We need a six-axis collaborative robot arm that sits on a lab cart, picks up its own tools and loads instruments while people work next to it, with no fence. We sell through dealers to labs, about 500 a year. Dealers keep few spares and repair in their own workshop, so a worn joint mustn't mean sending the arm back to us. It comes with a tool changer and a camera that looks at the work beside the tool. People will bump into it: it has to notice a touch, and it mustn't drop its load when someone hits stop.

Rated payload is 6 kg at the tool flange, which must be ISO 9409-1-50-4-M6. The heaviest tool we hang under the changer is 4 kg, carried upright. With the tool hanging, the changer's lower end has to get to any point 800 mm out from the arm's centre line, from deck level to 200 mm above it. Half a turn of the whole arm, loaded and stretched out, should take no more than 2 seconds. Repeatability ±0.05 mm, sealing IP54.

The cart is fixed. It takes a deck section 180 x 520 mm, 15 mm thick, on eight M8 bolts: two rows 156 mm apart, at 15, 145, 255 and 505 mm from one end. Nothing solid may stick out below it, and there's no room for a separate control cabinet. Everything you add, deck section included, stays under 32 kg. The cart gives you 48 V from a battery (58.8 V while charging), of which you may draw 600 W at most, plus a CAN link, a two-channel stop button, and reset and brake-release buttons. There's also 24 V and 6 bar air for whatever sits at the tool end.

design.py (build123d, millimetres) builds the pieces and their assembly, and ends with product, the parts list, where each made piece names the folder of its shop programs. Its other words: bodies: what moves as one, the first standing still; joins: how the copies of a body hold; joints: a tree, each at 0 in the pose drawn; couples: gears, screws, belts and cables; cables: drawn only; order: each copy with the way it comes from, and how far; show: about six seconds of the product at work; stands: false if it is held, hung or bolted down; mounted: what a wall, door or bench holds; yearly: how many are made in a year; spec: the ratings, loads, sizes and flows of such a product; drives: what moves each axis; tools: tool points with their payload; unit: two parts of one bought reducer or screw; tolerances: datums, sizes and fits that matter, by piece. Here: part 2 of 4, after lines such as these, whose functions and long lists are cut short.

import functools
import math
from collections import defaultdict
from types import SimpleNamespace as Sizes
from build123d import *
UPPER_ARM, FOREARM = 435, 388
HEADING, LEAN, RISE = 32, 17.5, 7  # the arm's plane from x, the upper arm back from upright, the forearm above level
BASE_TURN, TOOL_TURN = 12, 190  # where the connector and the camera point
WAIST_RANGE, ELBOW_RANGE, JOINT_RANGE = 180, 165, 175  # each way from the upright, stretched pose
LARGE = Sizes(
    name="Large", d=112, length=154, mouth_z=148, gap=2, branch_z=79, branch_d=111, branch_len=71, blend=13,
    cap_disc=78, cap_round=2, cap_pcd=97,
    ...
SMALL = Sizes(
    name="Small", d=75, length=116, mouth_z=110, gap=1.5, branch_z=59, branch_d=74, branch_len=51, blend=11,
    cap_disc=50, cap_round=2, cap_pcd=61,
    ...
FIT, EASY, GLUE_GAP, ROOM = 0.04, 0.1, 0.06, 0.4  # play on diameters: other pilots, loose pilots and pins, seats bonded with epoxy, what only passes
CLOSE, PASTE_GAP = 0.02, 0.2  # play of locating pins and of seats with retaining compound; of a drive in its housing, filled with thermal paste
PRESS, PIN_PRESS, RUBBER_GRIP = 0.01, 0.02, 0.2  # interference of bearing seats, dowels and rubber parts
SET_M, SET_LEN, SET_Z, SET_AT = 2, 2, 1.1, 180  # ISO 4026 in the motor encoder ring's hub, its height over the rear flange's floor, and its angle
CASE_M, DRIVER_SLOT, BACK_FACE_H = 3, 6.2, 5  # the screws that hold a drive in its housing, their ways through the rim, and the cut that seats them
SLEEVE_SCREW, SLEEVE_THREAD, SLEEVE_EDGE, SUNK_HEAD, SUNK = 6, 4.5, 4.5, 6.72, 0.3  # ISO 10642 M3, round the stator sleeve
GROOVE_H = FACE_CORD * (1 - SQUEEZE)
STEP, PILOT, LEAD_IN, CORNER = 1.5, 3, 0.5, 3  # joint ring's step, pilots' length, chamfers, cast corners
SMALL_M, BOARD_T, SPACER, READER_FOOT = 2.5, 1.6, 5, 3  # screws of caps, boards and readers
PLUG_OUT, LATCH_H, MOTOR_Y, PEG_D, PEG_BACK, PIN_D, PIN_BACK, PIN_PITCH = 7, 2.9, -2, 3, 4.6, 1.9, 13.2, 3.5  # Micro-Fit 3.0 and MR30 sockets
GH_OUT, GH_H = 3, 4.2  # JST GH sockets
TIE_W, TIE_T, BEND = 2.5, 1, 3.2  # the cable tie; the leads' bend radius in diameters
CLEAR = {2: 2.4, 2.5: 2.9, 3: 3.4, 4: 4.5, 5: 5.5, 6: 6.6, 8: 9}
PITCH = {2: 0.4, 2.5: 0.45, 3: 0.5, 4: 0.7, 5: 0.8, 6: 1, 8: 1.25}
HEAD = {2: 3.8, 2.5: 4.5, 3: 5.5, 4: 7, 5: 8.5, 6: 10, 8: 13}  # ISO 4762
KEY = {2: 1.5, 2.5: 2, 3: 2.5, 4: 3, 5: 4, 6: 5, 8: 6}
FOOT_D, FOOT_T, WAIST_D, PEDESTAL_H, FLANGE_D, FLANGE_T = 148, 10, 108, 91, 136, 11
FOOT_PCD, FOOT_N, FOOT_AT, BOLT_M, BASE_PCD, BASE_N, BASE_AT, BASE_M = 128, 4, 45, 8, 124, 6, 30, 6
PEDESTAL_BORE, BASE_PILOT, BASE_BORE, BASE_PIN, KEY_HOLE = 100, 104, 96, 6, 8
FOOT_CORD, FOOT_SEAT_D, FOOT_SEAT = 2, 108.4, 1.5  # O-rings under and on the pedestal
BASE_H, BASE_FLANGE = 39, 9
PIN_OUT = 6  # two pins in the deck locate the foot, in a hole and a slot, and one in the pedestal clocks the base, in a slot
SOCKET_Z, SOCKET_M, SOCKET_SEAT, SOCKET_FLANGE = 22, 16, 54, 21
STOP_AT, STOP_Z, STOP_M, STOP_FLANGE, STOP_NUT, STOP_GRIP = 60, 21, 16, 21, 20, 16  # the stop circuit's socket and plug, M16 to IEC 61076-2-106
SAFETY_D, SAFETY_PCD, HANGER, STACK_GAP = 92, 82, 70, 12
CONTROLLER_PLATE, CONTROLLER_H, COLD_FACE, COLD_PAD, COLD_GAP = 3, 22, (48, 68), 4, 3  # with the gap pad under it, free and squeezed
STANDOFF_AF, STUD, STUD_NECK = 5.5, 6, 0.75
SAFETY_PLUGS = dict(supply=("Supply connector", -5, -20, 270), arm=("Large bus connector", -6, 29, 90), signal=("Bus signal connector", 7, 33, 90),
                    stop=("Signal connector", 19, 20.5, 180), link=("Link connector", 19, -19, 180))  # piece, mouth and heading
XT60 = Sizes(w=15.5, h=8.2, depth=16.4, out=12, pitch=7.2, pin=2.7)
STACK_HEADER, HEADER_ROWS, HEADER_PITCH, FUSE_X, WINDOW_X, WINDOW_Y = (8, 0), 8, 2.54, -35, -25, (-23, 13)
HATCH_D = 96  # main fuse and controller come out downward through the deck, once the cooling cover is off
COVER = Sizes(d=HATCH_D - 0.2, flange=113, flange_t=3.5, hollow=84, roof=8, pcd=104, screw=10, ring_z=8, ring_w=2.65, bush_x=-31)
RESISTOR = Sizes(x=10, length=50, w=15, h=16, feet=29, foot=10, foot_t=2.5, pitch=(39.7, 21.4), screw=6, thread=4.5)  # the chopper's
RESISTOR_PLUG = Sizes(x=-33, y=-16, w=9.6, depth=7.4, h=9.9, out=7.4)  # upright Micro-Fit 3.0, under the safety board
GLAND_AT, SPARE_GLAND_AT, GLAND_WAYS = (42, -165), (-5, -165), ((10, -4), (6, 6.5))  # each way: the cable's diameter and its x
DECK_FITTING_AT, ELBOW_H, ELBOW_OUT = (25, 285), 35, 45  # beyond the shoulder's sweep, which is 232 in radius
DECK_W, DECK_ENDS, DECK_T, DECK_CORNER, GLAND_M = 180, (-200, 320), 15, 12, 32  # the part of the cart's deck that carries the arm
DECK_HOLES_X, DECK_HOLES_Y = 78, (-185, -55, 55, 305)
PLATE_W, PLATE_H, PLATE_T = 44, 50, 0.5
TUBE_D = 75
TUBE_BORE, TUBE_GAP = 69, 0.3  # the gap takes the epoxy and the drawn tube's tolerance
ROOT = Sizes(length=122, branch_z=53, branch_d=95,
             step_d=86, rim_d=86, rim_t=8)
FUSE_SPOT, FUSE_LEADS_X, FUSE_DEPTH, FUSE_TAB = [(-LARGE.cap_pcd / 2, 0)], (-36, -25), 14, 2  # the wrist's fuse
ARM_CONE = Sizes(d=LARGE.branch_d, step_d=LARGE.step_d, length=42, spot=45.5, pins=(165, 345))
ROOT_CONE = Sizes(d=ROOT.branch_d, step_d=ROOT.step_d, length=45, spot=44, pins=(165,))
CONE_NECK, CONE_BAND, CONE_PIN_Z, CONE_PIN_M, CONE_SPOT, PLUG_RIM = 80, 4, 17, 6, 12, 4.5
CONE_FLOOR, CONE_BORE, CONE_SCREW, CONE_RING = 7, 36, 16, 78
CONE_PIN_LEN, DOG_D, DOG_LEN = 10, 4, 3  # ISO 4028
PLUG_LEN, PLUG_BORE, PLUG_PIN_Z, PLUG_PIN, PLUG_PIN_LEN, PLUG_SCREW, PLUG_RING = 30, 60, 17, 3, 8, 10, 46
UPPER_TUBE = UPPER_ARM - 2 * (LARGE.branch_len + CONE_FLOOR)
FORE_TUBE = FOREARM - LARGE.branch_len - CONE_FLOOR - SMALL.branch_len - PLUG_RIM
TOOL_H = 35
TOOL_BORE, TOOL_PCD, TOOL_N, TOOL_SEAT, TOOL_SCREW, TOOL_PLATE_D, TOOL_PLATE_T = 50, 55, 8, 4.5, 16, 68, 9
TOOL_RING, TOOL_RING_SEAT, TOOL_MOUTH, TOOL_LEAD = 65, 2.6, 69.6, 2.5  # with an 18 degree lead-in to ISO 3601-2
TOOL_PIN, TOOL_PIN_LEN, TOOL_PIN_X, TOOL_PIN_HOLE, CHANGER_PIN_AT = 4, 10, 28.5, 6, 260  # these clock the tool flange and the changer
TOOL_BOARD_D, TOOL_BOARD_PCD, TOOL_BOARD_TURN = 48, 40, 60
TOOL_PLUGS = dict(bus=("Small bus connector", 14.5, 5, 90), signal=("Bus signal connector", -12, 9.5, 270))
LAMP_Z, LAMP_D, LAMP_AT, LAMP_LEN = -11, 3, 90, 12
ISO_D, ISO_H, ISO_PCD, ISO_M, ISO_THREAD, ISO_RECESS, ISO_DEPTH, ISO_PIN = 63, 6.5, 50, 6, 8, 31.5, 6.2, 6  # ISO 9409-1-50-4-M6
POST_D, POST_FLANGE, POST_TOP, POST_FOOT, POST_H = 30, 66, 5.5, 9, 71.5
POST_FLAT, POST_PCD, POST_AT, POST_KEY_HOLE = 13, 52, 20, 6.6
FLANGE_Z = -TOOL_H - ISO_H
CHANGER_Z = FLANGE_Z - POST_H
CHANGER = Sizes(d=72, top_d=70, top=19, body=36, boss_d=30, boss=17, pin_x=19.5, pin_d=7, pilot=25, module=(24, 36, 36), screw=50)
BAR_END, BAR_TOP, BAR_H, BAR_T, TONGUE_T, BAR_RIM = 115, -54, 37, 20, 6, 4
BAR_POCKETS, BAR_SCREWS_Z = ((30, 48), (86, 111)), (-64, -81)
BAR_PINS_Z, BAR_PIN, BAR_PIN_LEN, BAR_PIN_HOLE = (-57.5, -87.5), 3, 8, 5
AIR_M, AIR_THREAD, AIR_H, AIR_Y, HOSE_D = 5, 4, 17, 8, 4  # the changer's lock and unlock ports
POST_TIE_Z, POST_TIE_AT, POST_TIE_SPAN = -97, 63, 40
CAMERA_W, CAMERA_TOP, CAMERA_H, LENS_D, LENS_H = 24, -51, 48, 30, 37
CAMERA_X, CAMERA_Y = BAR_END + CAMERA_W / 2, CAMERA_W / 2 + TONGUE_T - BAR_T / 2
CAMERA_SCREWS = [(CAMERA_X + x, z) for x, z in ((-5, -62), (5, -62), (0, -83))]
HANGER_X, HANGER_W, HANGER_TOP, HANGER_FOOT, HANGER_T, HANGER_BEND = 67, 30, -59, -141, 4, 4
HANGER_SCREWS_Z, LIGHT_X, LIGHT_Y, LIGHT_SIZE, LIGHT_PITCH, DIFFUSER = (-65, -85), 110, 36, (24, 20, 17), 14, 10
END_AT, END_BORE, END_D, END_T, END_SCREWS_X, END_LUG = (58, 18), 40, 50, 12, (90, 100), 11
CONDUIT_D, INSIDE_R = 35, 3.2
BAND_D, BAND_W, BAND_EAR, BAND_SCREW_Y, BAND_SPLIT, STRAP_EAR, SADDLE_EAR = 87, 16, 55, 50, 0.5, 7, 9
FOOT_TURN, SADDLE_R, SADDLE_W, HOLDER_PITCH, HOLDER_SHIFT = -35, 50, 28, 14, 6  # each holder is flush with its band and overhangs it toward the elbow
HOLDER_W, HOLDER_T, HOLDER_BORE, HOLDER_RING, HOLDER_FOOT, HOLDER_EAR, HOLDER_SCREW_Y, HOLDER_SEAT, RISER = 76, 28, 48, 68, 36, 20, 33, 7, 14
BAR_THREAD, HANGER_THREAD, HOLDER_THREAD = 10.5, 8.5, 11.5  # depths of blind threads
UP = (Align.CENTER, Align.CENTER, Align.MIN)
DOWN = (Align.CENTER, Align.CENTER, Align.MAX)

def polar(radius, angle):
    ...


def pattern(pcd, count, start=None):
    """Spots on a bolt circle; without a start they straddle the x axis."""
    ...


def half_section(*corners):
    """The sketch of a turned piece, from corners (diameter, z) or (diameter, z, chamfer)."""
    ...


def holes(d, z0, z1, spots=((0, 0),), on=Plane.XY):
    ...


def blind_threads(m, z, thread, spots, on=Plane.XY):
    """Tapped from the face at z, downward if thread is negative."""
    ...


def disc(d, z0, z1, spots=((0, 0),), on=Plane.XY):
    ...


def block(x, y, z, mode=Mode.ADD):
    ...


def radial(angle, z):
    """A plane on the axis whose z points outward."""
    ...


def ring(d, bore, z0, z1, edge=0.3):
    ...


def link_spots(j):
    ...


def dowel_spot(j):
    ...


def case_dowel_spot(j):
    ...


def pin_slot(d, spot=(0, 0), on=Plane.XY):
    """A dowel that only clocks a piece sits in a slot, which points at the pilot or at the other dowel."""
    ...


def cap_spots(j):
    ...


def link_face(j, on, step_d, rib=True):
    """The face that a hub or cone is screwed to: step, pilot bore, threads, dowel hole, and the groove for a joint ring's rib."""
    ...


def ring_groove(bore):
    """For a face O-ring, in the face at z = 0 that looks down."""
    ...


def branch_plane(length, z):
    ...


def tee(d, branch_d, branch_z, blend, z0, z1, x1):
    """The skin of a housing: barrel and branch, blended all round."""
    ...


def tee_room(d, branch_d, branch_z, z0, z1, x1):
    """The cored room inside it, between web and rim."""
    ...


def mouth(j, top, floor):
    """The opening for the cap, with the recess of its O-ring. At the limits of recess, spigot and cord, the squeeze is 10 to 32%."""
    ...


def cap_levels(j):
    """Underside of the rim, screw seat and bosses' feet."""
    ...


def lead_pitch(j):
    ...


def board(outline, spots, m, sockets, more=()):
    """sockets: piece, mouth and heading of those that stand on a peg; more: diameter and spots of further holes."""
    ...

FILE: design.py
def connector(width, depth, height, out, latch=1):
    """A side-entry socket with its latched plug: the mouth is at the origin and looks along x."""
    with BuildPart() as part:
        block((-depth, 0), (-width / 2, width / 2), (0, height))
        block((0, out), (1.4 - width / 2, width / 2 - 1.4), (0.3, height - 0.3))
        block((-depth / 3, out - 0.5), (-1.2, 1.2), (height - 0.3, height + latch))
    return part.part


def signal_connector(poles):
    return connector(3.25 + 1.25 * poles, 4, GH_H, GH_OUT)


def screw(m, length):
    with BuildPart() as part:
        revolve(half_section((0, -length), (m, -length, 0.12 * m), (m, 0), (HEAD[m], 0), (HEAD[m], m, 0.1 * m), (0, m)), Axis.Z)
        with BuildSketch(Plane.XY.offset(m)):
            RegularPolygon(KEY[m] / 2, 6, major_radius=False)
        extrude(amount=-0.55 * m, mode=Mode.SUBTRACT)
    return part.part


def countersunk_screw(length):
    with BuildPart() as part:
        revolve(half_section((0, -length), (CASE_M, -length, 0.3), (CASE_M, (CASE_M - SUNK_HEAD) / 2), (SUNK_HEAD, 0), (0, 0)), Axis.Z)
        with BuildSketch():
            RegularPolygon(1, 6, major_radius=False)
        extrude(amount=-1.3, mode=Mode.SUBTRACT)
    return part.part


def make_set_screw():
    with BuildPart() as part:
        revolve(half_section((0, -SET_LEN), (SET_M, -SET_LEN, 0.12 * SET_M), (SET_M, 0), (0, 0)), Axis.Z)
        with BuildSketch():
            RegularPolygon(0.45, 6, major_radius=False)
        extrude(amount=-0.8, mode=Mode.SUBTRACT)
    return part.part


def standoff(length):
    with BuildPart() as part:
        Cylinder(0.59 * STANDOFF_AF, length, align=UP)
        chamfer(part.edges().filter_by(GeomType.CIRCLE), 0.08 * STANDOFF_AF)
        with BuildSketch():
            RegularPolygon(STANDOFF_AF / 2, 6, major_radius=False, rotation=30)
        extrude(amount=length, mode=Mode.INTERSECT)
        holes(3, length, length - STUD)
        disc(3 - 1.3 * PITCH[3], 0, -STUD_NECK)
        disc(3, -STUD_NECK, -STUD)
        chamfer(part.edges().group_by(Axis.Z)[0], 0.6 * PITCH[3])
    return part.part


def make_dog_point_screw():
    m, shoulder = CONE_PIN_M, DOG_LEN - CONE_PIN_LEN
    with BuildPart() as part:
        revolve(half_section((0, -CONE_PIN_LEN), (DOG_D, -CONE_PIN_LEN, 0.3), (DOG_D, shoulder), (m, shoulder, 0.3), (m, 0, LEAD_IN), (0, 0)), Axis.Z)
        with BuildSketch():
            RegularPolygon(m / 4, 6, major_radius=False)
        extrude(amount=-m / 2, mode=Mode.SUBTRACT)
    return part.part


def dowel(d, length):
    with BuildPart() as part:
        revolve(half_section((0, 0), (d, 0, 0.1 * d), (d, length, 0.1 * d), (0, length)), Axis.Z)
    return part.part


def torus(bore, cord):
    with BuildPart() as part:
        Torus((bore + cord) / 2, cord / 2)
    return part.part


# ================================================================ pedestal and base
def deck_outline():
    with BuildSketch() as outline:
        with Locations((0, sum(DECK_ENDS) / 2)):
            RectangleRounded(DECK_W, DECK_ENDS[1] - DECK_ENDS[0], DECK_CORNER)
    return outline.sketch


DECK_SPOTS = [(side * DECK_HOLES_X, y) for side in (-1, 1) for y in DECK_HOLES_Y]
DECK_PINS, DECK_WAYS = pattern(FOOT_PCD, 2, BASE_TURN), [GLAND_AT, SPARE_GLAND_AT, DECK_FITTING_AT]
SAFETY_Z = BASE_H - LARGE.floor - HANGER - BOARD_T
COVER_TOP = DECK_T + PEDESTAL_H + SAFETY_Z - STACK_GAP - CONTROLLER_H - COLD_GAP
COVER_CEILING, COVER_RING, COVER_THREAD = COVER_TOP - COVER.roof, HATCH_D - 2 * GROOVE_H, COVER.screw - COVER.flange_t + 1
COVER_SPOTS, DECK_COVER_SPOTS = pattern(COVER.pcd, 4, 0), pattern(COVER.pcd, 4, BASE_TURN)
RESISTOR_SPOTS = [(RESISTOR.x + side * RESISTOR.pitch[0] / 2, side * RESISTOR.pitch[1] / 2) for side in (1, -1)]


def make_deck_plate():
    """The cooling cover's seat and bore stay bare."""
    with BuildPart() as part:
        extrude(deck_outline(), amount=DECK_T)
        holes(BOLT_M, 0, DECK_T, pattern(FOOT_PCD, FOOT_N, FOOT_AT + BASE_TURN))
        holes(CLEAR[BOLT_M], 0, DECK_T, DECK_SPOTS)
        holes(BASE_PIN - PIN_PRESS, 0, DECK_T, DECK_PINS)
        holes(GLAND_M, 0, DECK_T, DECK_WAYS)
        revolve(half_section((0, 0), (COVER.flange + ROOM, 0), (COVER.flange + ROOM, COVER.flange_t), (HATCH_D, COVER.flange_t, 1), (HATCH_D, DECK_T), (0, DECK_T)), Axis.Z, mode=Mode.SUBTRACT)
        blind_threads(CASE_M, COVER.flange_t, COVER_THREAD, DECK_COVER_SPOTS)
    return part.part


def make_cooling_cover():
    """It shuts the pedestal from below, and leads the heat of the controller, on its roof, and of the chopper's resistor, in its hollow, into the deck."""
    c = COVER
    with BuildPart() as part:
        revolve(half_section((c.hollow, 0, LEAD_IN), (c.flange, 0, 0.3), (c.flange, c.flange_t, 0.3), (c.d, c.flange_t), (c.d, COVER_TOP, 1), (0, COVER_TOP),
                             (0, COVER_CEILING), (c.hollow, COVER_CEILING)), Axis.Z)
        add(ring(c.flange, COVER_RING, c.ring_z, c.ring_z + c.ring_w, 0), mode=Mode.SUBTRACT)
        with Locations(*[Pos(x, y) * Rot(180, 0, 0) for x, y in COVER_SPOTS]):
            CounterSinkHole(CLEAR[CASE_M] / 2, SUNK_HEAD / 2 + SUNK, c.flange_t, 90)
        blind_threads(3, COVER_CEILING, RESISTOR.thread, RESISTOR_SPOTS)
        holes(SMALL.cup_bore, COVER_CEILING, COVER_TOP, [(c.bush_x, 0)])
    return part.part


def make_controller_pad():
    """Drawn as thick as it is before the controller presses it."""
    with BuildPart() as part:
        Box(*COLD_FACE, COLD_PAD, align=UP)
    return part.part


def make_chopper_resistor():
    """It hangs under the cover's roof, on thermal paste."""
    r = RESISTOR
    with BuildPart() as part:
        with Locations((r.x, 0, 0)):
            Box(r.length, r.w, r.h, align=DOWN)
        chamfer(part.edges().filter_by(Axis.X).group_by(Axis.Z)[0], 3)
        for x, y in RESISTOR_SPOTS:
            block((x - r.foot / 2, x + r.foot / 2), (0, math.copysign(r.feet / 2, y)), (0, -r.foot_t))
        holes(CLEAR[3], 0, -r.foot_t, RESISTOR_SPOTS)
    return part.part


def make_resistor_connector():
    p = RESISTOR_PLUG
    with BuildPart() as part:
        Box(p.w, p.depth, p.h, align=DOWN)
        Box(p.w - 2.8, p.depth - 0.6, p.h + p.out, align=DOWN)
        block((-1.2, 1.2), (0, -p.depth / 2 - LATCH_H), (3 - p.h, 0.5 - p.h - p.out))  # latch
    return part.part


def foot_slot_outline():
    return pin_slot(BASE_PIN, (FOOT_PCD / 2, 0))


def base_slot_outline():
    return pin_slot(BASE_PIN, (-BASE_PCD / 2, 0))


def make_pedestal():
    under = PEDESTAL_H - FLANGE_T
    with BuildPart() as part:
        revolve(half_section((PEDESTAL_BORE, FOOT_SEAT), (FOOT_SEAT_D, FOOT_SEAT), (FOOT_SEAT_D, 0), (FOOT_D, 0, LEAD_IN), (FOOT_D, FOOT_T), (WAIST_D, FOOT_T), (WAIST_D, under), (FLANGE_D, under), (FLANGE_D, PEDESTAL_H, 1),
                             (FOOT_SEAT_D + 0.8, PEDESTAL_H), (FOOT_SEAT_D + 0.8, PEDESTAL_H - FOOT_SEAT), (BASE_PILOT, PEDESTAL_H - FOOT_SEAT, 0.3),
                             (BASE_PILOT, PEDESTAL_H - PILOT - 0.5), (PEDESTAL_BORE, PEDESTAL_H - PILOT - 0.5)), Axis.Z)
        holes(CLEAR[BOLT_M], 0, FOOT_T, pattern(FOOT_PCD, FOOT_N, FOOT_AT))
        holes(KEY_HOLE, under, PEDESTAL_H, pattern(FOOT_PCD - 2, FOOT_N, FOOT_AT))  # a key reaches the deck screws through these
        holes(BASE_M, under, PEDESTAL_H, pattern(BASE_PCD, BASE_N, BASE_AT))
        holes(BASE_PIN - PIN_PRESS, under, PEDESTAL_H, [(-BASE_PCD / 2, 0)])
        holes(BASE_PIN + CLOSE, 0, FOOT_T, [(-FOOT_PCD / 2, 0)])
        extrude(foot_slot_outline(), amount=PIN_OUT + 1, mode=Mode.SUBTRACT)
    return part.part


def make_base():
    roof = BASE_H - LARGE.floor
    with BuildPart() as part:
        revolve(half_section((BASE_BORE, -PILOT, 0.3), (BASE_PILOT - FIT, -PILOT, LEAD_IN), (BASE_PILOT - FIT, 0), (FLANGE_D, 0, 1), (FLANGE_D, BASE_FLANGE, 1), (LARGE.d, BASE_FLANGE),
                             (LARGE.d, BASE_H), (0, BASE_H), (0, roof), (BASE_BORE, roof)), Axis.Z)
        link_face(LARGE, Plane.XY.offset(BASE_H), LARGE.step_d)
        holes(CLEAR[BASE_M], 0, BASE_FLANGE, pattern(BASE_PCD, BASE_N, BASE_AT))
        extrude(base_slot_outline(), amount=PIN_OUT + 1, mode=Mode.SUBTRACT)
        holes(3, roof, BASE_H, pattern(SAFETY_PCD, 4))
        for angle, z, m, flange in ((0, SOCKET_Z, SOCKET_M, SOCKET_FLANGE), (STOP_AT, STOP_Z, STOP_M, STOP_FLANGE)):
            holes(m, BASE_BORE / 2 - 3, LARGE.d, on=radial(angle, z))
            holes(flange + 1, SOCKET_SEAT, LARGE.d, on=radial(angle, z))
    return part.part


def round_outline(d):
    with BuildSketch() as outline:
        Circle(d / 2)
    return outline.sketch


def make_safety_board():
    """It hangs below the base's rim, so that its plugs lie open when the base is lifted off the pedestal."""
    _, x, y, _ = SAFETY_PLUGS["supply"]
    return board(round_outline(SAFETY_D), pattern(SAFETY_PCD, 4), 3, [SAFETY_PLUGS["arm"]], [(XT60.pin, [(x + side * XT60.pitch / 2, y + XT60.depth) for side in (1, -1)])])


def make_controller():
    with BuildPart() as part:
        disc(SAFETY_D, 0, -CONTROLLER_PLATE)
        Box(*COLD_FACE, CONTROLLER_H, align=DOWN)
        holes(CLEAR[3], 0, -CONTROLLER_PLATE, pattern(SAFETY_PCD, 4))
        block((-SAFETY_D, WINDOW_X), WINDOW_Y, (0, -CONTROLLER_PLATE), Mode.SUBTRACT)  # the main fuse and the resistor's plug are pulled through here
    return part.part


def make_stacking_header():
    with BuildPart() as part:
        Box(2 * HEADER_PITCH, HEADER_ROWS * HEADER_PITCH, STACK_GAP, align=DOWN)
    return part.part


def panel_socket(m, flange, inside, outside):
    with BuildPart() as part:
        revolve(half_section((0, -inside), (m, -inside, LEAD_IN), (m, 0), (flange, 0), (flange, 3, LEAD_IN), (m, 3), (m, outside, LEAD_IN), (0, outside)), Axis.Z)
    return part.part


def make_base_plug():
    with BuildPart() as part:
        revolve(half_section((0, 14), (SOCKET_M + 0.1, 14), (SOCKET_M + 0.1, 7), (22, 7, 1), (22, 31, 1), (18, 31), (18, 46), (0, 46)), Axis.Z)
        with Locations((0, 0, 46)):
            Sphere(10)
        disc(17, 0, 26, on=Plane((0, 0, 46), z_dir=(-1, 1, 0)))
    return part.part


def make_stop_plug():
    with BuildPart() as part:
        revolve(half_section((0, 14), (STOP_M + 0.1, 14), (STOP_M + 0.1, 7), (STOP_NUT, 7, 1), (STOP_NUT, 22, 1), (STOP_GRIP, 22), (STOP_GRIP, 34), (0, 34)), Axis.Z)
        with Locations((0, 0, 34)):
            Sphere(STOP_GRIP / 2 + 1)
        disc(11, 0, 24, on=Plane((0, 0, 34), z_dir=(0, 1, 0)))
    return part.part


def gland_foot(d):
    disc(GLAND_M, 0, -12)
    with BuildSketch() as hexagon:
        RegularPolygon(d / 2, 6, major_radius=False)
    extrude(hexagon.sketch, amount=5)


def gland(ways):
    """With a domed nut; a spare one is blanked."""
    with BuildPart() as part:
        gland_foot(38)
        revolve(half_section((0, 5), (35, 5), (35, 30, 5), (0, 30)), Axis.Z)
        with BuildSketch(Plane.XY.offset(7)):
            RegularPolygon(18, 6, major_radius=False)
        extrude(amount=16)
        for d, x in ways:
            holes(d + ROOM, 3, 30, [(x, 0)])
        holes(GLAND_M - 6, -12, 3)
    return part.part


def make_deck_conduit_fitting():
    """An elbow that swivels on its foot, and so follows the loop."""
    out = Plane.YZ.shift_origin((0, 0, ELBOW_H))
    with BuildPart() as part:
        gland_foot(46)
        disc(38, 5, ELBOW_H)
        disc(44, -22, ELBOW_OUT, on=out)
        fillet(part.faces().filter_by(Axis.X).sort_by(Axis.X)[0].edges(), 2)
        holes(CONDUIT_D + ROOM, 20, ELBOW_OUT, on=out)
        holes(CONDUIT_D - 6, -15, 20, on=out)
        holes(GLAND_M - 6, -12, ELBOW_H)
    return part.part


def make_name_plate():
    r = LARGE.d / 2 + 0.05
    with BuildPart() as part:
        with BuildSketch(Plane.XY.offset(-PLATE_H / 2)):
            Circle(r + PLATE_T)
            Circle(r, mode=Mode.SUBTRACT)
            Polygon((0, 0), *[polar(2 * r, side * math.degrees(PLATE_W / 2 / r)) for side in (-1, 1)], align=None, mode=Mode.INTERSECT)
        extrude(amount=PLATE_H)
    return part.part


# ================================================================ arm
ROOT_MOUTH, ROOT_RIM = ROOT.length - (LARGE.length - LARGE.mouth_z), ROOT.length - (LARGE.length - LARGE.dish_top)
ROOT_FACE = Plane((0, 0, 0), (1, 0, 0), (0, 0, -1))


def root_room():
    j = LARGE
    return tee_room(j.d - 2 * j.wall, ROOT.branch_d - 2 * j.wall - 1, ROOT.branch_z, j.floor, ROOT_RIM - ROOT.rim_t, j.branch_len - j.floor)


def make_forearm_root():
    j = LARGE
    with BuildPart() as part:
        add(tee(j.d, ROOT.branch_d, ROOT.branch_z, j.blend, 0, ROOT_MOUTH, j.branch_len))
        add(root_room(), mode=Mode.SUBTRACT)
        holes(ROOT.rim_d, ROOT_RIM - ROOT.rim_t - 1, ROOT_RIM)
        mouth(j, ROOT_MOUTH, ROOT_RIM)
        holes(SMALL_M, ROOT_RIM - ROOT.rim_t - CORNER, ROOT_RIM, cap_spots(j) + FUSE_SPOT)
        link_face(j, ROOT_FACE, j.step_d)
        link_face(j, branch_plane(j.branch_len, ROOT.branch_z), ROOT.step_d, rib=False)
    return part.part


def make_wrist_fuse():
    """Its tab lies on the forearm root's rim; the blade is pulled from under the cap."""
    with BuildPart() as part:
        block((FUSE_LEADS_X[0] - 5, FUSE_LEADS_X[1] + 5), (-6, 6), (-FUSE_DEPTH, 4))
        block((FUSE_LEADS_X[0], FUSE_LEADS_X[1]), (-2, 2), (4, 13))  # blade
        block((FUSE_SPOT[0][0] - 3, FUSE_LEADS_X[0]), (-4, 4), (0, FUSE_TAB))
        holes(CLEAR[SMALL_M], 0, FUSE_TAB, FUSE_SPOT)
    return part.part


def cone(c):
    j, skirt = LARGE, 0.2 - STEP
    with BuildPart() as part:
        revolve(half_section((CONE_BORE, 0, LEAD_IN), (c.step_d + EASY, 0), (c.step_d + EASY, skirt, 0.3), (c.d, skirt, 0.3), (c.d, CONE_BAND), (CONE_NECK, c.length - CONE_BAND),
                             (CONE_NECK, c.length, LEAD_IN), (TUBE_D + TUBE_GAP, c.length, LEAD_IN), (TUBE_D + TUBE_GAP, CONE_FLOOR), (CONE_BORE, CONE_FLOOR, LEAD_IN)), Axis.Z)
        holes(CLEAR[j.link_m], 0, CONE_FLOOR, link_spots(j))
        holes(j.dowel + EASY, 0, CONE_FLOOR, dowel_spot(j))
        ring_groove(CONE_RING)
        for angle in c.pins:
            holes(CONE_PIN_M, TUBE_D / 2 - 2, c.d, on=radial(angle, CONE_PIN_Z))
            holes(CONE_SPOT, c.spot, c.d, on=radial(angle, CONE_PIN_Z))
    return part.part


def make_arm_cone(): return cone(ARM_CONE)
def make_forearm_cone(): return cone(ROOT_CONE)


UPPER_TUBE_HOLES = [(DOG_D + ROOM, a, CONE_PIN_Z - CONE_FLOOR) for a in ARM_CONE.pins] + [(DOG_D + ROOM, -a, UPPER_TUBE - CONE_PIN_Z + CONE_FLOOR) for a in ARM_CONE.pins]
FORE_TUBE_HOLES = [(DOG_D + ROOM, ROOT_CONE.pins[0], CONE_PIN_Z - CONE_FLOOR), (PLUG_PIN + ROOM, 180, FORE_TUBE - PLUG_PIN_Z + PLUG_RIM)]


def arm_tube(length, cross_holes):
    with BuildPart() as part:
        add(ring(TUBE_D, TUBE_BORE, 0, length, LEAD_IN))
        for d, angle, z in cross_holes:
            holes(d, 0, TUBE_D, on=radial(angle, z))
    return part.part


def make_upper_arm_tube(): return arm_tube(UPPER_TUBE, UPPER_TUBE_HOLES)
def make_forearm_tube(): return arm_tube(FORE_TUBE, FORE_TUBE_HOLES)


def make_tube_plug():
    j, skirt, spigot = SMALL, 0.2 - STEP, TUBE_BORE - TUBE_GAP
    with BuildPart() as part:
        revolve(half_section((j.link_bore, 0, LEAD_IN), (j.step_d + EASY, 0), (j.step_d + EASY, skirt, 0.3), (TUBE_D, skirt, 0.3), (TUBE_D, PLUG_RIM), (spigot, PLUG_RIM),
                             (spigot, PLUG_LEN, 1), (PLUG_BORE, PLUG_LEN, LEAD_IN), (PLUG_BORE, PLUG_RIM), (j.link_bore, PLUG_RIM, LEAD_IN)), Axis.Z)
        holes(CLEAR[j.link_m], 0, PLUG_RIM, link_spots(j))
        holes(j.dowel + EASY, 0, PLUG_RIM, dowel_spot(j))
        ring_groove(PLUG_RING)
        holes(PLUG_PIN - PIN_PRESS, 0, TUBE_D, on=radial(180, PLUG_PIN_Z))
    return part.part


# ================================================================ tool end
TOOL_PLATE_Z = TOOL_PLATE_T - TOOL_H
CHANGER_PIN_SPOT = [polar(POST_PCD / 2, CHANGER_PIN_AT)]
TOOL_THREAD = FLANGE_Z + TOOL_SEAT + TOOL_SCREW - TOOL_PLATE_Z + 1
TOOL_BOARD_SPOTS = pattern(TOOL_BOARD_PCD, 3, TOOL_BOARD_TURN)


def make_tool_housing():
    j = SMALL
    with BuildPart() as part:
        revolve(half_section((0, 0), (j.d, 0), (j.d, -TOOL_H, 1), (TOOL_MOUTH, -TOOL_H), (TOOL_PLATE_D, TOOL_LEAD - TOOL_H), (TOOL_PLATE_D, TOOL_PLATE_Z),
                             (TOOL_BORE, TOOL_PLATE_Z, 0.3), (TOOL_BORE, -j.floor), (0, -j.floor)), Axis.Z)
        link_face(j, Plane.XY, j.step_d)
        holes(SMALL_M, 0, -j.floor, TOOL_BOARD_SPOTS)
        blind_threads(SMALL_M, TOOL_PLATE_Z, TOOL_THREAD, pattern(TOOL_PCD, TOOL_N))
        holes(TOOL_PIN - PIN_PRESS, TOOL_PLATE_Z, TOOL_PLATE_Z + TOOL_PIN_HOLE, [(TOOL_PIN_X, 0)])
        holes(LAMP_D, 0, j.d, on=radial(LAMP_AT, LAMP_Z))
    return part.part


def flange_slot_outline():
    return pin_slot(TOOL_PIN, (TOOL_PIN_X, 0), Plane.XY.offset(TOOL_PLATE_Z))


def make_tool_flange():
    """It is screwed on from outside, and no lead goes to it."""
    seat = TOOL_PLATE_Z - TOOL_RING_SEAT
    with BuildPart() as part:
        revolve(half_section((0, TOOL_PLATE_Z), (TOOL_RING, TOOL_PLATE_Z, 0.3), (TOOL_RING, seat), (TOOL_PLATE_D - FIT, seat, 0.3), (TOOL_PLATE_D - FIT, -TOOL_H, 0.3), (ISO_D, -TOOL_H), (ISO_D, FLANGE_Z, 1),
                             (ISO_RECESS, FLANGE_Z, 1), (ISO_RECESS, FLANGE_Z + ISO_DEPTH), (0, FLANGE_Z + ISO_DEPTH)), Axis.Z)
        blind_threads(ISO_M, FLANGE_Z, ISO_THREAD, pattern(ISO_PCD, 4))
        holes(ISO_PIN, FLANGE_Z, FLANGE_Z + ISO_DEPTH + 1, [(-ISO_PCD / 2, 0)])
        holes(CLEAR[SMALL_M], FLANGE_Z, TOOL_PLATE_Z, pattern(TOOL_PCD, TOOL_N))
        holes(HEAD[SMALL_M] + 0.5, FLANGE_Z, FLANGE_Z + TOOL_SEAT, pattern(TOOL_PCD, TOOL_N))
        extrude(flange_slot_outline(), amount=-TOOL_PIN_HOLE, mode=Mode.SUBTRACT)
    return part.part

def tool_board_outline():
    """J6's leads come through the middle."""
    with BuildSketch() as outline:
        Circle(TOOL_BOARD_D / 2)
        Circle(SMALL.board_bore / 2, mode=Mode.SUBTRACT)
    return outline.sketch


def make_tool_board():
    """It is screwed into the tool housing with its sockets toward the mouth: with the flange off, its plugs and screws lie open."""
    return board(tool_board_outline(), TOOL_BOARD_SPOTS, SMALL_M, [TOOL_PLUGS["bus"]])


def make_tool_post():
    neck, foot = FLANGE_Z - POST_TOP, CHANGER_Z + POST_FOOT
    with BuildPart() as part:
        revolve(half_section((0, FLANGE_Z + PILOT + 1), (ISO_RECESS - FIT, FLANGE_Z + PILOT + 1, LEAD_IN), (ISO_RECESS - FIT, FLANGE_Z), (POST_FLANGE, FLANGE_Z, LEAD_IN),
                             (POST_FLANGE, neck), (POST_D, neck), (POST_D, foot), (POST_FLANGE, foot), (POST_FLANGE, CHANGER_Z, LEAD_IN),
                             (CHANGER.pilot, CHANGER_Z, LEAD_IN), (CHANGER.pilot, CHANGER_Z + PILOT + 0.5), (0, CHANGER_Z + PILOT + 0.5)), Axis.Z)
        holes(CLEAR[ISO_M], neck, FLANGE_Z, pattern(ISO_PCD, 4))
        holes(ISO_PIN - PIN_PRESS, neck, FLANGE_Z, [(-ISO_PCD / 2, 0)])
        holes(POST_KEY_HOLE, CHANGER_Z, foot, pattern(ISO_PCD, 4))  # a key reaches the flange screws through these
        holes(5, CHANGER_Z, foot, pattern(POST_PCD, 4, POST_AT))
        holes(TOOL_PIN - PIN_PRESS, CHANGER_Z, foot, CHANGER_PIN_SPOT)
        block((POST_FLAT, POST_D), (-POST_D, POST_D), (BAR_TOP + 1, BAR_TOP - BAR_H - 1), Mode.SUBTRACT)
        for z in BAR_SCREWS_Z:
            holes(CLEAR[5], -POST_D, POST_D, on=radial(180, z))
            holes(10, POST_FLAT, POST_D, on=radial(180, z))
        for z in BAR_PINS_Z:
            holes(BAR_PIN - PIN_PRESS, POST_FLAT, POST_FLAT - BAR_PIN_HOLE, on=radial(0, z))
    return part.part


def make_post_tie():
    """It holds the changer's cable and hoses to the post."""
    with BuildPart() as part:
        with BuildSketch(Plane.XY.offset(POST_TIE_Z)):
            for d, mode in ((POST_D + 2 * TIE_T, Mode.ADD), (POST_D, Mode.SUBTRACT)):
                SlotCenterPoint(polar(POST_TIE_SPAN / 2, POST_TIE_AT), polar(POST_TIE_SPAN, POST_TIE_AT), d, mode=mode)
        extrude(amount=TIE_W)
    return part.part


def make_changer_top():
    with BuildPart() as part:
        add(ring(CHANGER.top_d, 8, CHANGER_Z - CHANGER.top, CHANGER_Z, LEAD_IN))
        add(ring(CHANGER.pilot, 8, CHANGER_Z - 1, CHANGER_Z + PILOT, LEAD_IN))
        holes(CLEAR[5], CHANGER_Z - CHANGER.top, CHANGER_Z, pattern(POST_PCD, 4, POST_AT))
        holes(TOOL_PIN + CLOSE, CHANGER_Z, CHANGER_Z - TOOL_PIN_HOLE, CHANGER_PIN_SPOT)
        for angle in (72, 108):
            holes(7, CHANGER.top_d / 2 - 4, CHANGER.d, on=radial(angle, CHANGER_Z - 10))
    return part.part


CHANGER_FACE, CHANGER_SEAT = CHANGER_Z - CHANGER.top - CHANGER.body, CHANGER_Z + POST_FOOT - 1 - CHANGER.screw


def make_changer_body():
    c, face = CHANGER, CHANGER_FACE
    with BuildPart() as part:
        revolve(half_section((0, face + c.body), (c.d, face + c.body, 1), (c.d, face, 1), (c.boss_d, face), (c.boss_d, face - c.boss, 2), (c.boss_d - 12, face - c.boss),
                             (c.boss_d - 12, face - c.boss + 4), (0, face - c.boss + 4)), Axis.Z)
        with Locations(*[(x, y, face - 9) for x, y in pattern(c.boss_d - 5, 6)]):  # locking balls
            Sphere(4)
        with Locations((c.pin_x, 0, face), (-c.pin_x, 0, face)):  # guide pins
            Cone(c.pin_d / 2 - 1, c.pin_d / 2, c.boss - 1, align=DOWN)
        holes(CLEAR[5], face, face + c.body, pattern(POST_PCD, 4, POST_AT))
        holes(9.5, face, CHANGER_SEAT, pattern(POST_PCD, 4, POST_AT))
    return part.part


MODULE_X, MODULE_PLUG_Z = -CHANGER.d / 2 - CHANGER.module[0] / 2 + 1, CHANGER_FACE + 24
MODULE_TOP, AIR_SPOTS = CHANGER_FACE + CHANGER.module[2], [(MODULE_X, side * AIR_Y) for side in (1, -1)]


def make_changer_module():
    """The air for the changer's piston passes through it, and both sensors are wired to it inside the changer."""
    w, d, h = CHANGER.module
    with BuildPart() as part:
        block((MODULE_X - w / 2, MODULE_X + w / 2), (-d / 2, d / 2), (CHANGER_FACE, CHANGER_FACE + h))
        fillet(part.edges().filter_by(Axis.Z), 1.5)
        holes(CHANGER.d, CHANGER_FACE, CHANGER_FACE + h)
        holes(AIR_M, MODULE_TOP, MODULE_TOP - AIR_THREAD - 2, AIR_SPOTS)
    return part.part


def make_air_fitting():
    with BuildPart() as part:
        with BuildSketch():
            RegularPolygon(5, 6, major_radius=False)
        extrude(amount=5)
        revolve(half_section((0, -AIR_THREAD), (AIR_M, -AIR_THREAD, LEAD_IN), (AIR_M, 0), (9.5, 0), (9.5, AIR_H - 2.5), (6.5, AIR_H - 2.5), (6.5, AIR_H - 1), (9, AIR_H - 1), (9, AIR_H), (0, AIR_H)), Axis.Z)
        holes(2.5, -AIR_THREAD, AIR_H)
        holes(HOSE_D, 3, AIR_H)
    return part.part


def make_module_plug():
    y = CHANGER.module[1] / 2
    with BuildPart() as part:
        disc(17, 0, 14, on=Plane((MODULE_X, y, MODULE_PLUG_Z), z_dir=(0, 1, 0)))
        chamfer(part.faces().sort_by(Axis.Y)[-1].edges(), 2)
        disc(12, MODULE_PLUG_Z, MODULE_PLUG_Z + 24, [(MODULE_X, y + 7)])
    return part.part


BAR_FRONT, BAR_BACK = Plane((0, BAR_T / 2, 0), (-1, 0, 0), (0, 1, 0)), Plane.XZ.offset(BAR_T / 2)


def bracket_slot_outline():
    return pin_slot(BAR_PIN, on=radial(0, BAR_PINS_Z[1]).offset(POST_FLAT))


def make_camera_bracket():
    low = BAR_TOP - BAR_H
    with BuildPart() as part:
        block((POST_FLAT, BAR_END + CAMERA_W), (-BAR_T / 2, BAR_T / 2), (low, BAR_TOP))
        block((BAR_END, BAR_END + CAMERA_W), (TONGUE_T - BAR_T / 2, BAR_T), (low, BAR_TOP), Mode.SUBTRACT)
        with BuildSketch(BAR_FRONT):
            for x0, x1 in BAR_POCKETS:
                with Locations((-(x0 + x1) / 2, low + BAR_H / 2 - 3)):
                    RectangleRounded(x1 - x0, BAR_H - 2 * BAR_RIM - 6, 4.5)
        extrude(amount=TONGUE_T - BAR_T, mode=Mode.SUBTRACT)
        for z in BAR_SCREWS_Z:
            blind_threads(5, POST_FLAT, BAR_THREAD, [(0, 0)], radial(0, z))
        holes(BAR_PIN + CLOSE, POST_FLAT, POST_FLAT + BAR_PIN_HOLE, on=radial(0, BAR_PINS_Z[0]))
        extrude(bracket_slot_outline(), amount=BAR_PIN_HOLE, mode=Mode.SUBTRACT)
        blind_threads(4, 0, -HANGER_THREAD, [(-HANGER_X, z) for z in HANGER_SCREWS_Z], BAR_FRONT)
        holes(4, BAR_TOP, BAR_TOP - BAR_RIM - 6, [(x, 3) for x in END_SCREWS_X])
        holes(CLEAR[3], 0, -TONGUE_T, CAMERA_SCREWS, BAR_BACK)
    return part.part


def make_camera():
    with BuildPart() as part:
        with Locations((CAMERA_X, CAMERA_Y, CAMERA_TOP)):
            Box(CAMERA_W, CAMERA_W, CAMERA_H, align=DOWN)
        chamfer(part.edges().filter_by(Axis.Z), 1.5)
        disc(9, CAMERA_TOP, CAMERA_TOP + 22, [(CAMERA_X + 5, CAMERA_Y), (CAMERA_X - 6, CAMERA_Y)])
        holes(3, -TONGUE_T, -TONGUE_T - 5, CAMERA_SCREWS, BAR_BACK)
        holes(20, CAMERA_TOP - CAMERA_H, CAMERA_TOP - CAMERA_H + 4, [(CAMERA_X, CAMERA_Y)])
    return part.part


def make_lens():
    d, h = LENS_D, LENS_H
    with BuildPart() as part:
        revolve(half_section((0, 4), (20, 4), (20, 0), (d - 3, 0), (d - 3, -5), (d + 1, -5), (d + 1, -13), (d - 2, -13), (d - 2, -17), (d, -17), (d, -h, LEAD_IN), (d - 4, -h), (d - 8, 3 - h), (0, 2 - h)), Axis.Z)
        for z in (-3, -22):  # locking screws of iris and focus
            disc(4, d / 2 - 3, d / 2 + 4, on=radial(0, z))
    return part.part


def hanger_foot_outline():
    """The level leg, beyond the bend."""
    x0, x1, y0, w = HANGER_X - HANGER_W / 2, HANGER_X + HANGER_W / 2, BAR_T / 2 + HANGER_T + HANGER_BEND, LIGHT_SIZE[1] / 2
    return [(x0, y0), (x1, y0), (x1, LIGHT_Y - w), (CAMERA_X + LENS_D / 2, LIGHT_Y - w), (CAMERA_X + LENS_D / 2, LIGHT_Y + w), (x0, LIGHT_Y + w)]


LIGHT_SPOTS = [(LIGHT_X + side * LIGHT_PITCH / 2, LIGHT_Y) for side in (1, -1)]


def make_light_hanger():
    y, t, r = BAR_T / 2, HANGER_T, HANGER_BEND
    with BuildPart() as part:
        with BuildSketch(Plane.YZ.offset(HANGER_X - HANGER_W / 2)):
            with Locations((y + t + r, HANGER_FOOT + t + r)):
                Circle(t + r)
                Circle(r, mode=Mode.SUBTRACT)
                Rectangle(t + r, t + r, align=Align.MAX, mode=Mode.INTERSECT)
            with Locations((y, HANGER_FOOT + t + r)):
                Rectangle(t, HANGER_TOP - HANGER_FOOT - t - r, align=Align.MIN)
        extrude(amount=HANGER_W)
        with BuildSketch(Plane.XY.offset(HANGER_FOOT)):
            Polygon(*hanger_foot_outline(), align=None)
        extrude(amount=t)
        holes(CLEAR[4], 0, t, [(-HANGER_X, z) for z in HANGER_SCREWS_Z], BAR_FRONT)
        holes(CLEAR[3], HANGER_FOOT, HANGER_FOOT + t, LIGHT_SPOTS)
    return part.part


def make_light():
    with BuildPart() as part:
        with Locations((LIGHT_X, LIGHT_Y, HANGER_FOOT)):
            Box(*LIGHT_SIZE, align=DOWN)
        fillet(part.edges().filter_by(Axis.Z), 2)
        holes(3, HANGER_FOOT, HANGER_FOOT - 6, LIGHT_SPOTS)
    return part.part


def make_light_window():
    with BuildPart() as part:
        with Locations((LIGHT_X, LIGHT_Y, HANGER_FOOT - LIGHT_SIZE[2])):
            Box(LIGHT_SIZE[0] + 2, LIGHT_SIZE[1], DIFFUSER, align=DOWN)
        fillet(part.edges(), 2)
    return part.part


END_SCREW = Plane((END_AT[0] - END_LUG, END_AT[1] + END_D / 2 + 3.5, BAR_TOP + END_T / 2), (0, 0, 1), (-1, 0, 0))
END_SLIT = 3


def end_clamp_outline():
    x, y = END_AT
    with BuildSketch() as outline:
        with Locations(END_AT):
            Circle(END_D / 2)
        Polygon((x + 10, -3), (END_SCREWS_X[-1] + 6, -3), (END_SCREWS_X[-1] + 6, 10), (x + 10, y + 12), align=None)
        with Locations((x, y + END_D / 2)):
            Rectangle(2 * END_LUG, 18)
        fillet(on_circle(outline, END_D, END_AT), INSIDE_R)
    return outline.sketch


def make_conduit_end_clamp():
    x, y = END_AT
    with BuildPart() as part:
        extrude(Plane.XY.offset(BAR_TOP) * end_clamp_outline(), amount=END_T)
        holes(END_BORE, BAR_TOP, BAR_TOP + END_T, [END_AT])
        block((x - END_SLIT / 2, x + END_SLIT / 2), (y, y + END_D), (BAR_TOP, BAR_TOP + END_T), Mode.SUBTRACT)
        holes(CLEAR[4], BAR_TOP, BAR_TOP + END_T, [(at, 3) for at in END_SCREWS_X])
        holes(CLEAR[4], 0, -END_LUG, on=END_SCREW)
        holes(4, -END_LUG, -2 * END_LUG, on=END_SCREW)
    return part.part


def make_conduit_end():
    with BuildPart() as part:
        revolve(half_section((CONDUIT_D + ROOM, 0.5), (END_BORE, 0.5, LEAD_IN), (END_BORE, END_T), (END_BORE + 2, END_T), (END_BORE + 2, END_T + 3), (CONDUIT_D + 3, END_T + 4),
                             (CONDUIT_D + 3, END_T + 10, LEAD_IN), (CONDUIT_D + ROOM, END_T + 10)), Axis.Z)
    return part.part


# ================================================================ conduit holders
SADDLE_FOOT = Plane((*polar(SADDLE_R, FOOT_TURN), 0), (0, 0, 1), (*polar(1, FOOT_TURN), 0))
BAND_SPOTS, HOLDER_SPOTS, EAR_SPOTS = ([(0, side * y) for side in (1, -1)] for y in (BAND_SCREW_Y, HOLDER_PITCH / 2, HOLDER_SCREW_Y))
ACROSS, HOLDER_ACROSS = radial(0, 0), radial(0, -HOLDER_SHIFT)


def on_circle(sketch, d, centre=(0, 0)):
    """The corners at which ears and lugs leave a ring."""
    corners = [v for v in sketch.vertices() if abs((Vector(v) - Vector(*centre)).length - d / 2) < 0.01]
    return [v for v in corners if any(e.geom_type == GeomType.LINE and v in e.vertices() for e in sketch.edges())]


def band_outline(ear, foot):
    with BuildSketch() as outline:
        Circle(BAND_D / 2)
        Rectangle(2 * ear, 2 * BAND_EAR)
        if foot:
            Rectangle(SADDLE_R, SADDLE_W, rotation=FOOT_TURN, align=(Align.MIN, Align.CENTER))
        with Locations((BAND_SPLIT, 0)):
            Rectangle(BAND_D, 2 * BAND_D, align=(Align.MIN, Align.CENTER), mode=Mode.INTERSECT)
        Circle(TUBE_D / 2, mode=Mode.SUBTRACT)
        fillet(on_circle(outline, BAND_D), INSIDE_R)
    return outline.sketch


def make_band_strap():
    with BuildPart() as part:
        extrude(band_outline(STRAP_EAR, False), amount=BAND_W / 2, both=True)
        holes(CLEAR[5], 0, STRAP_EAR, BAND_SPOTS, ACROSS)
    return part.part


def make_band_saddle():
    with BuildPart() as part:
        extrude(band_outline(SADDLE_EAR, True), amount=BAND_W / 2, both=True)
        holes(5, 0, SADDLE_EAR, BAND_SPOTS, ACROSS)
        holes(5, 0, -SADDLE_R / 2, HOLDER_SPOTS, SADDLE_FOOT)
    return part.part


def riser_outline():
    with BuildSketch() as outline:
        RectangleRounded(BAND_W, SADDLE_W, 3)
    return outline.sketch


def make_holder_riser():
    with BuildPart() as part:
        extrude(riser_outline(), amount=RISER)
        holes(CLEAR[5], 0, RISER, HOLDER_SPOTS)
    return part.part


def holder_base_outline():
    with BuildSketch() as outline:
        Rectangle(HOLDER_FOOT, HOLDER_W, align=(Align.MAX, Align.CENTER))
        chamfer(outline.vertices().group_by(Axis.X)[0], 14)
        Circle(HOLDER_BORE / 2, mode=Mode.SUBTRACT)
    return outline.sketch


def holder_cap_outline():
    with BuildSketch() as outline:
        Circle(HOLDER_RING / 2)
        Rectangle(2 * HOLDER_EAR, HOLDER_W)
        Rectangle(HOLDER_W, 2 * HOLDER_W, align=(Align.MIN, Align.CENTER), mode=Mode.INTERSECT)
        Circle(HOLDER_BORE / 2, mode=Mode.SUBTRACT)
        fillet(on_circle(outline, HOLDER_RING), INSIDE_R)
    return outline.sketch


def make_holder_base():
    with BuildPart() as part:
        extrude(holder_base_outline(), amount=HOLDER_T / 2, both=True)
        blind_threads(4, 0, -HOLDER_THREAD, EAR_SPOTS, ACROSS)
        holes(CLEAR[5], 0, -HOLDER_FOOT, HOLDER_SPOTS, HOLDER_ACROSS)
        holes(10, 0, HOLDER_SEAT - HOLDER_FOOT, HOLDER_SPOTS, HOLDER_ACROSS)
    return part.part


def make_holder_cap():
    with BuildPart() as part:
        extrude(holder_cap_outline(), amount=HOLDER_T / 2, both=True)
        holes(CLEAR[4], 0, HOLDER_EAR, EAR_SPOTS, ACROSS)
    return part.part


def make_conduit_sleeve():
    h, d, bore = HOLDER_T / 2 + 0.1, HOLDER_BORE - 0.1, CONDUIT_D + ROOM
    with BuildPart() as part:
        revolve(half_section((bore, -h - 2, 1.5), (d + 4, -h - 2, LEAD_IN), (d + 4, -h), (d, -h), (d, h), (d + 4, h), (d + 4, h + 2, LEAD_IN), (bore, h + 2, 1.5)), Axis.Z)
    return part.part


# ================================================================ where the links stand
Z = Vector(0, 0, 1)
AHEAD, ASIDE = Vector(*polar(1, 180 + HEADING)), Vector(*polar(1, 90 + HEADING))
ARM_WAY = Z * math.cos(math.radians(LEAN)) - AHEAD * math.sin(math.radians(LEAN))
FORE_WAY = AHEAD * math.cos(math.radians(RISE)) + Z * math.sin(math.radians(RISE))
SHOULDER_OFFSET, WRIST_OFFSET = (j.branch_len + j.branch_z for j in (LARGE, SMALL))
WAIST = Z * (DECK_T + PEDESTAL_H + BASE_H + LARGE.branch_z)
SHOULDER = WAIST + ASIDE * SHOULDER_OFFSET
ELBOW = SHOULDER + ARM_WAY * UPPER_ARM
FORE_START = ELBOW - ASIDE * (LARGE.branch_z + ROOT.branch_z)
WRIST_1 = FORE_START + FORE_WAY * FOREARM
WRIST_2 = WRIST_1 + ASIDE * WRIST_OFFSET
WRIST_3 = WRIST_2 + AHEAD * WRIST_OFFSET


def frame(centre, behind, axis, x):
    return Plane(centre - axis * behind, x, axis).location


def branch_of(place, j=LARGE, z=None):
    return place * branch_plane(j.branch_len, z or j.branch_z).location


DECK = Pos(0, 0, DECK_T)
PEDESTAL_AT = DECK * Rot(0, 0, BASE_TURN)
BASE_PLACE = PEDESTAL_AT * Pos(0, 0, PEDESTAL_H)
ROOT_AT = frame(FORE_START, ROOT.branch_z, -ASIDE, FORE_WAY)
TOOL_AT = frame(WRIST_3, SMALL.branch_z, Z, Vector(*polar(1, TOOL_TURN)))
CASES = [frame(WAIST, LARGE.branch_z, Z, ASIDE), frame(SHOULDER, LARGE.branch_z, ASIDE, ARM_WAY), frame(ELBOW, LARGE.branch_z, ASIDE, -ARM_WAY),
         frame(WRIST_1, SMALL.branch_z, -ASIDE, -FORE_WAY), frame(WRIST_2, SMALL.branch_z, -AHEAD, -ASIDE), frame(WRIST_3, SMALL.branch_z, Z, -AHEAD)]
FACES = [BASE_PLACE * Pos(0, 0, BASE_H), branch_of(CASES[0]), ROOT_AT * ROOT_FACE.location, branch_of(CASES[4], SMALL), branch_of(CASES[5], SMALL), TOOL_AT]
LINKS = ["base", "turret", "upper arm", "forearm", "wrist 1", "wrist 2", "tool"]
AXES = [Sizes(name=name, j=j, case=CASES[k], face=FACES[k], axis=axis, now=now, reach=reach, on=LINKS[k], moves=LINKS[k + 1], rotor=f"{name} rotor",
              holder=LINKS[k + (k < 2)], driven=LINKS[k + (k >= 2)])
        for k, (name, j, axis, now, reach) in enumerate([
            ("J1", LARGE, Z, HEADING - BASE_TURN, WAIST_RANGE), ("J2", LARGE, ASIDE, LEAN, JOINT_RANGE), ("J3", LARGE, ASIDE, RISE - 90 - LEAN, ELBOW_RANGE),
            ("J4", SMALL, ASIDE, -RISE, JOINT_RANGE), ("J5", SMALL, AHEAD, 90, JOINT_RANGE), ("J6", SMALL, -Z, 180 + HEADING - TOOL_TURN, JOINT_RANGE)])]
J1, J2, J3, J4, J5, J6 = AXES
PLACES, BODIES, JOINS, ORDER, CABLES = defaultdict(list), {name: [] for name in LINKS + [a.rotor for a in AXES]}, [], [], []
FLIP = Rot(180, 0, 0)


def xyz(v):
    return [round(c, 4) for c in v]


def point(place, *p):
    return (place * Pos(*p)).position


def way(place, *d):
    return point(place, *d) - place.position


def put(piece, place, body):
    PLACES[piece].append(place)
    BODIES[body].append(f"{piece}-{len(PLACES[piece])}")
    return BODIES[body][-1]


def put_all(piece, place, spots, z, body, down=True):
    return [put(piece, place * Pos(x, y, z) * (Location() if down else FLIP), body) for x, y in spots]


def screws(m, length, place, spots, z, body, down=True, kind="Screw"):
    """Screws are grade 12.9 and set with medium thread lock; sealing screws have a locking patch instead.
    Torques in N m, which threads in the castings bear 1.4 times over: M2 0.05, M2.5 0.5, M3 1.8 (countersunk, and at boards, 0.5), M4 3.8, M5 7, M6 12 (at the flexspline 18), M8 20.
    Across an open split: band clamps 1.2, in turns, and the conduit end clamp 0.5. On plastic (caps, readers, fuse tab): 0.15 over the thread's drag.
    Dog points, which seat on a tube: 0.5. M3 in short threads (bearing keepers, resistor, camera, light): 1."""
    return put_all(f"{kind} M{m}x{length}", place, spots, z, body, down)


def step(copies, place=None, travel=0, side=(0, 0, 1)):
    """One step of the order: the copies come along the z of that place, from below if travel is negative."""
    copies = [copies] if isinstance(copies, str) else copies
    return {"put": copies, "from": xyz(way(place, *side) * math.copysign(1, travel)), "travel": abs(travel)} if place else {"put": copies}


def group(name, *steps):
    ORDER.append({"group": name, "steps": list(steps)})
    return "@" + name


def join(a, b, how):
    JOINS.append([a, b, how])


def face_dowel(j, place, link, body):
    pin = put(f"Dowel {j.dowel}x{j.dowel_len}", place * Pos(*dowel_spot(j)[0], j.hub_z - 0.5 - j.dowel_len), body)
    join(pin, link, "press")
    return step(pin, place, 15)


def pinned_housing(a):
    j = a.j
    pin = put(f"Dowel {j.dowel}x{j.dowel_len}", a.case * Pos(*case_dowel_spot(j)[0], j.web_z + 0.5 - j.dowel_len / 2), a.holder)
    join(pin, a.housing, "press")
    return step(a.housing), step(pin, a.case, -30)


def drive_plugs(j):
    """Piece, mouth and heading of each connector on a drive board. Those that could be mixed up have the same pins."""
    bus, signal = f"{j.name} bus connector", "Bus signal connector"
    return dict(tube=(bus, -lead_pitch(j) / 2, j.tube_y, 270), tube_signal=(signal, *j.signal_at, 180),
                branch=(bus, j.bus_x, j.bus_y, 0), branch_signal=(signal, j.bus_x + PLUG_OUT - GH_OUT, -j.bus_y, 0), motor=(f"{j.name} motor connector", -j.motor_x, MOTOR_Y, 180),
                brake=("Brake connector", *j.brake_at, 180), encoder=("Signal connector", 0, -j.encoder_y, 270))


def fit_board(piece, place, plugs, body):
    card = put(piece, place, body)
    parts = [put(plug, place * Pos(x, y, BOARD_T) * Rot(0, 0, heading), body) for plug, x, y, heading in plugs.values()]
    for part in parts:
        join(part, card, "solder")
    return card, [step(card), step(parts, place, 12)]


def fit_cap(place, j, body):
    ORDER.extend([step(put(f"{j.name} cap O-ring", place * Pos(0, 0, j.mouth_z - j.cord_seat / 2), body), place, 10), step(put(f"{j.name} cap", place, body), place, 25),
                  step(screws(SMALL_M, j.cap_screw, place, cap_spots(j), cap_levels(j)[1], body, kind="Sealing screw"), place, 30)])


def sleeve_screws(a, spots):
    places = [a.case * radial(angle, z).offset(a.j.sleeve_d / 2 - SUNK).location for angle, z in spots]
    return [step(put("Countersunk screw", place, a.holder), place, 12) for place in places]


def bush_place(a):
    """The bush is clocked so that its ways line up with the grommet's in the middle of the joint's range."""
    return a.case * Rot(0, 0, a.now * way(a.case, 0, 0, 1).dot(a.axis) * (1 if a.holder == a.on else -1))


def grip_size(a):
    """The wrist's thin leads begin on J3's board, so the elbow's bush and grommet have narrower ways."""
    return "Elbow" if a is J3 else a.j.name
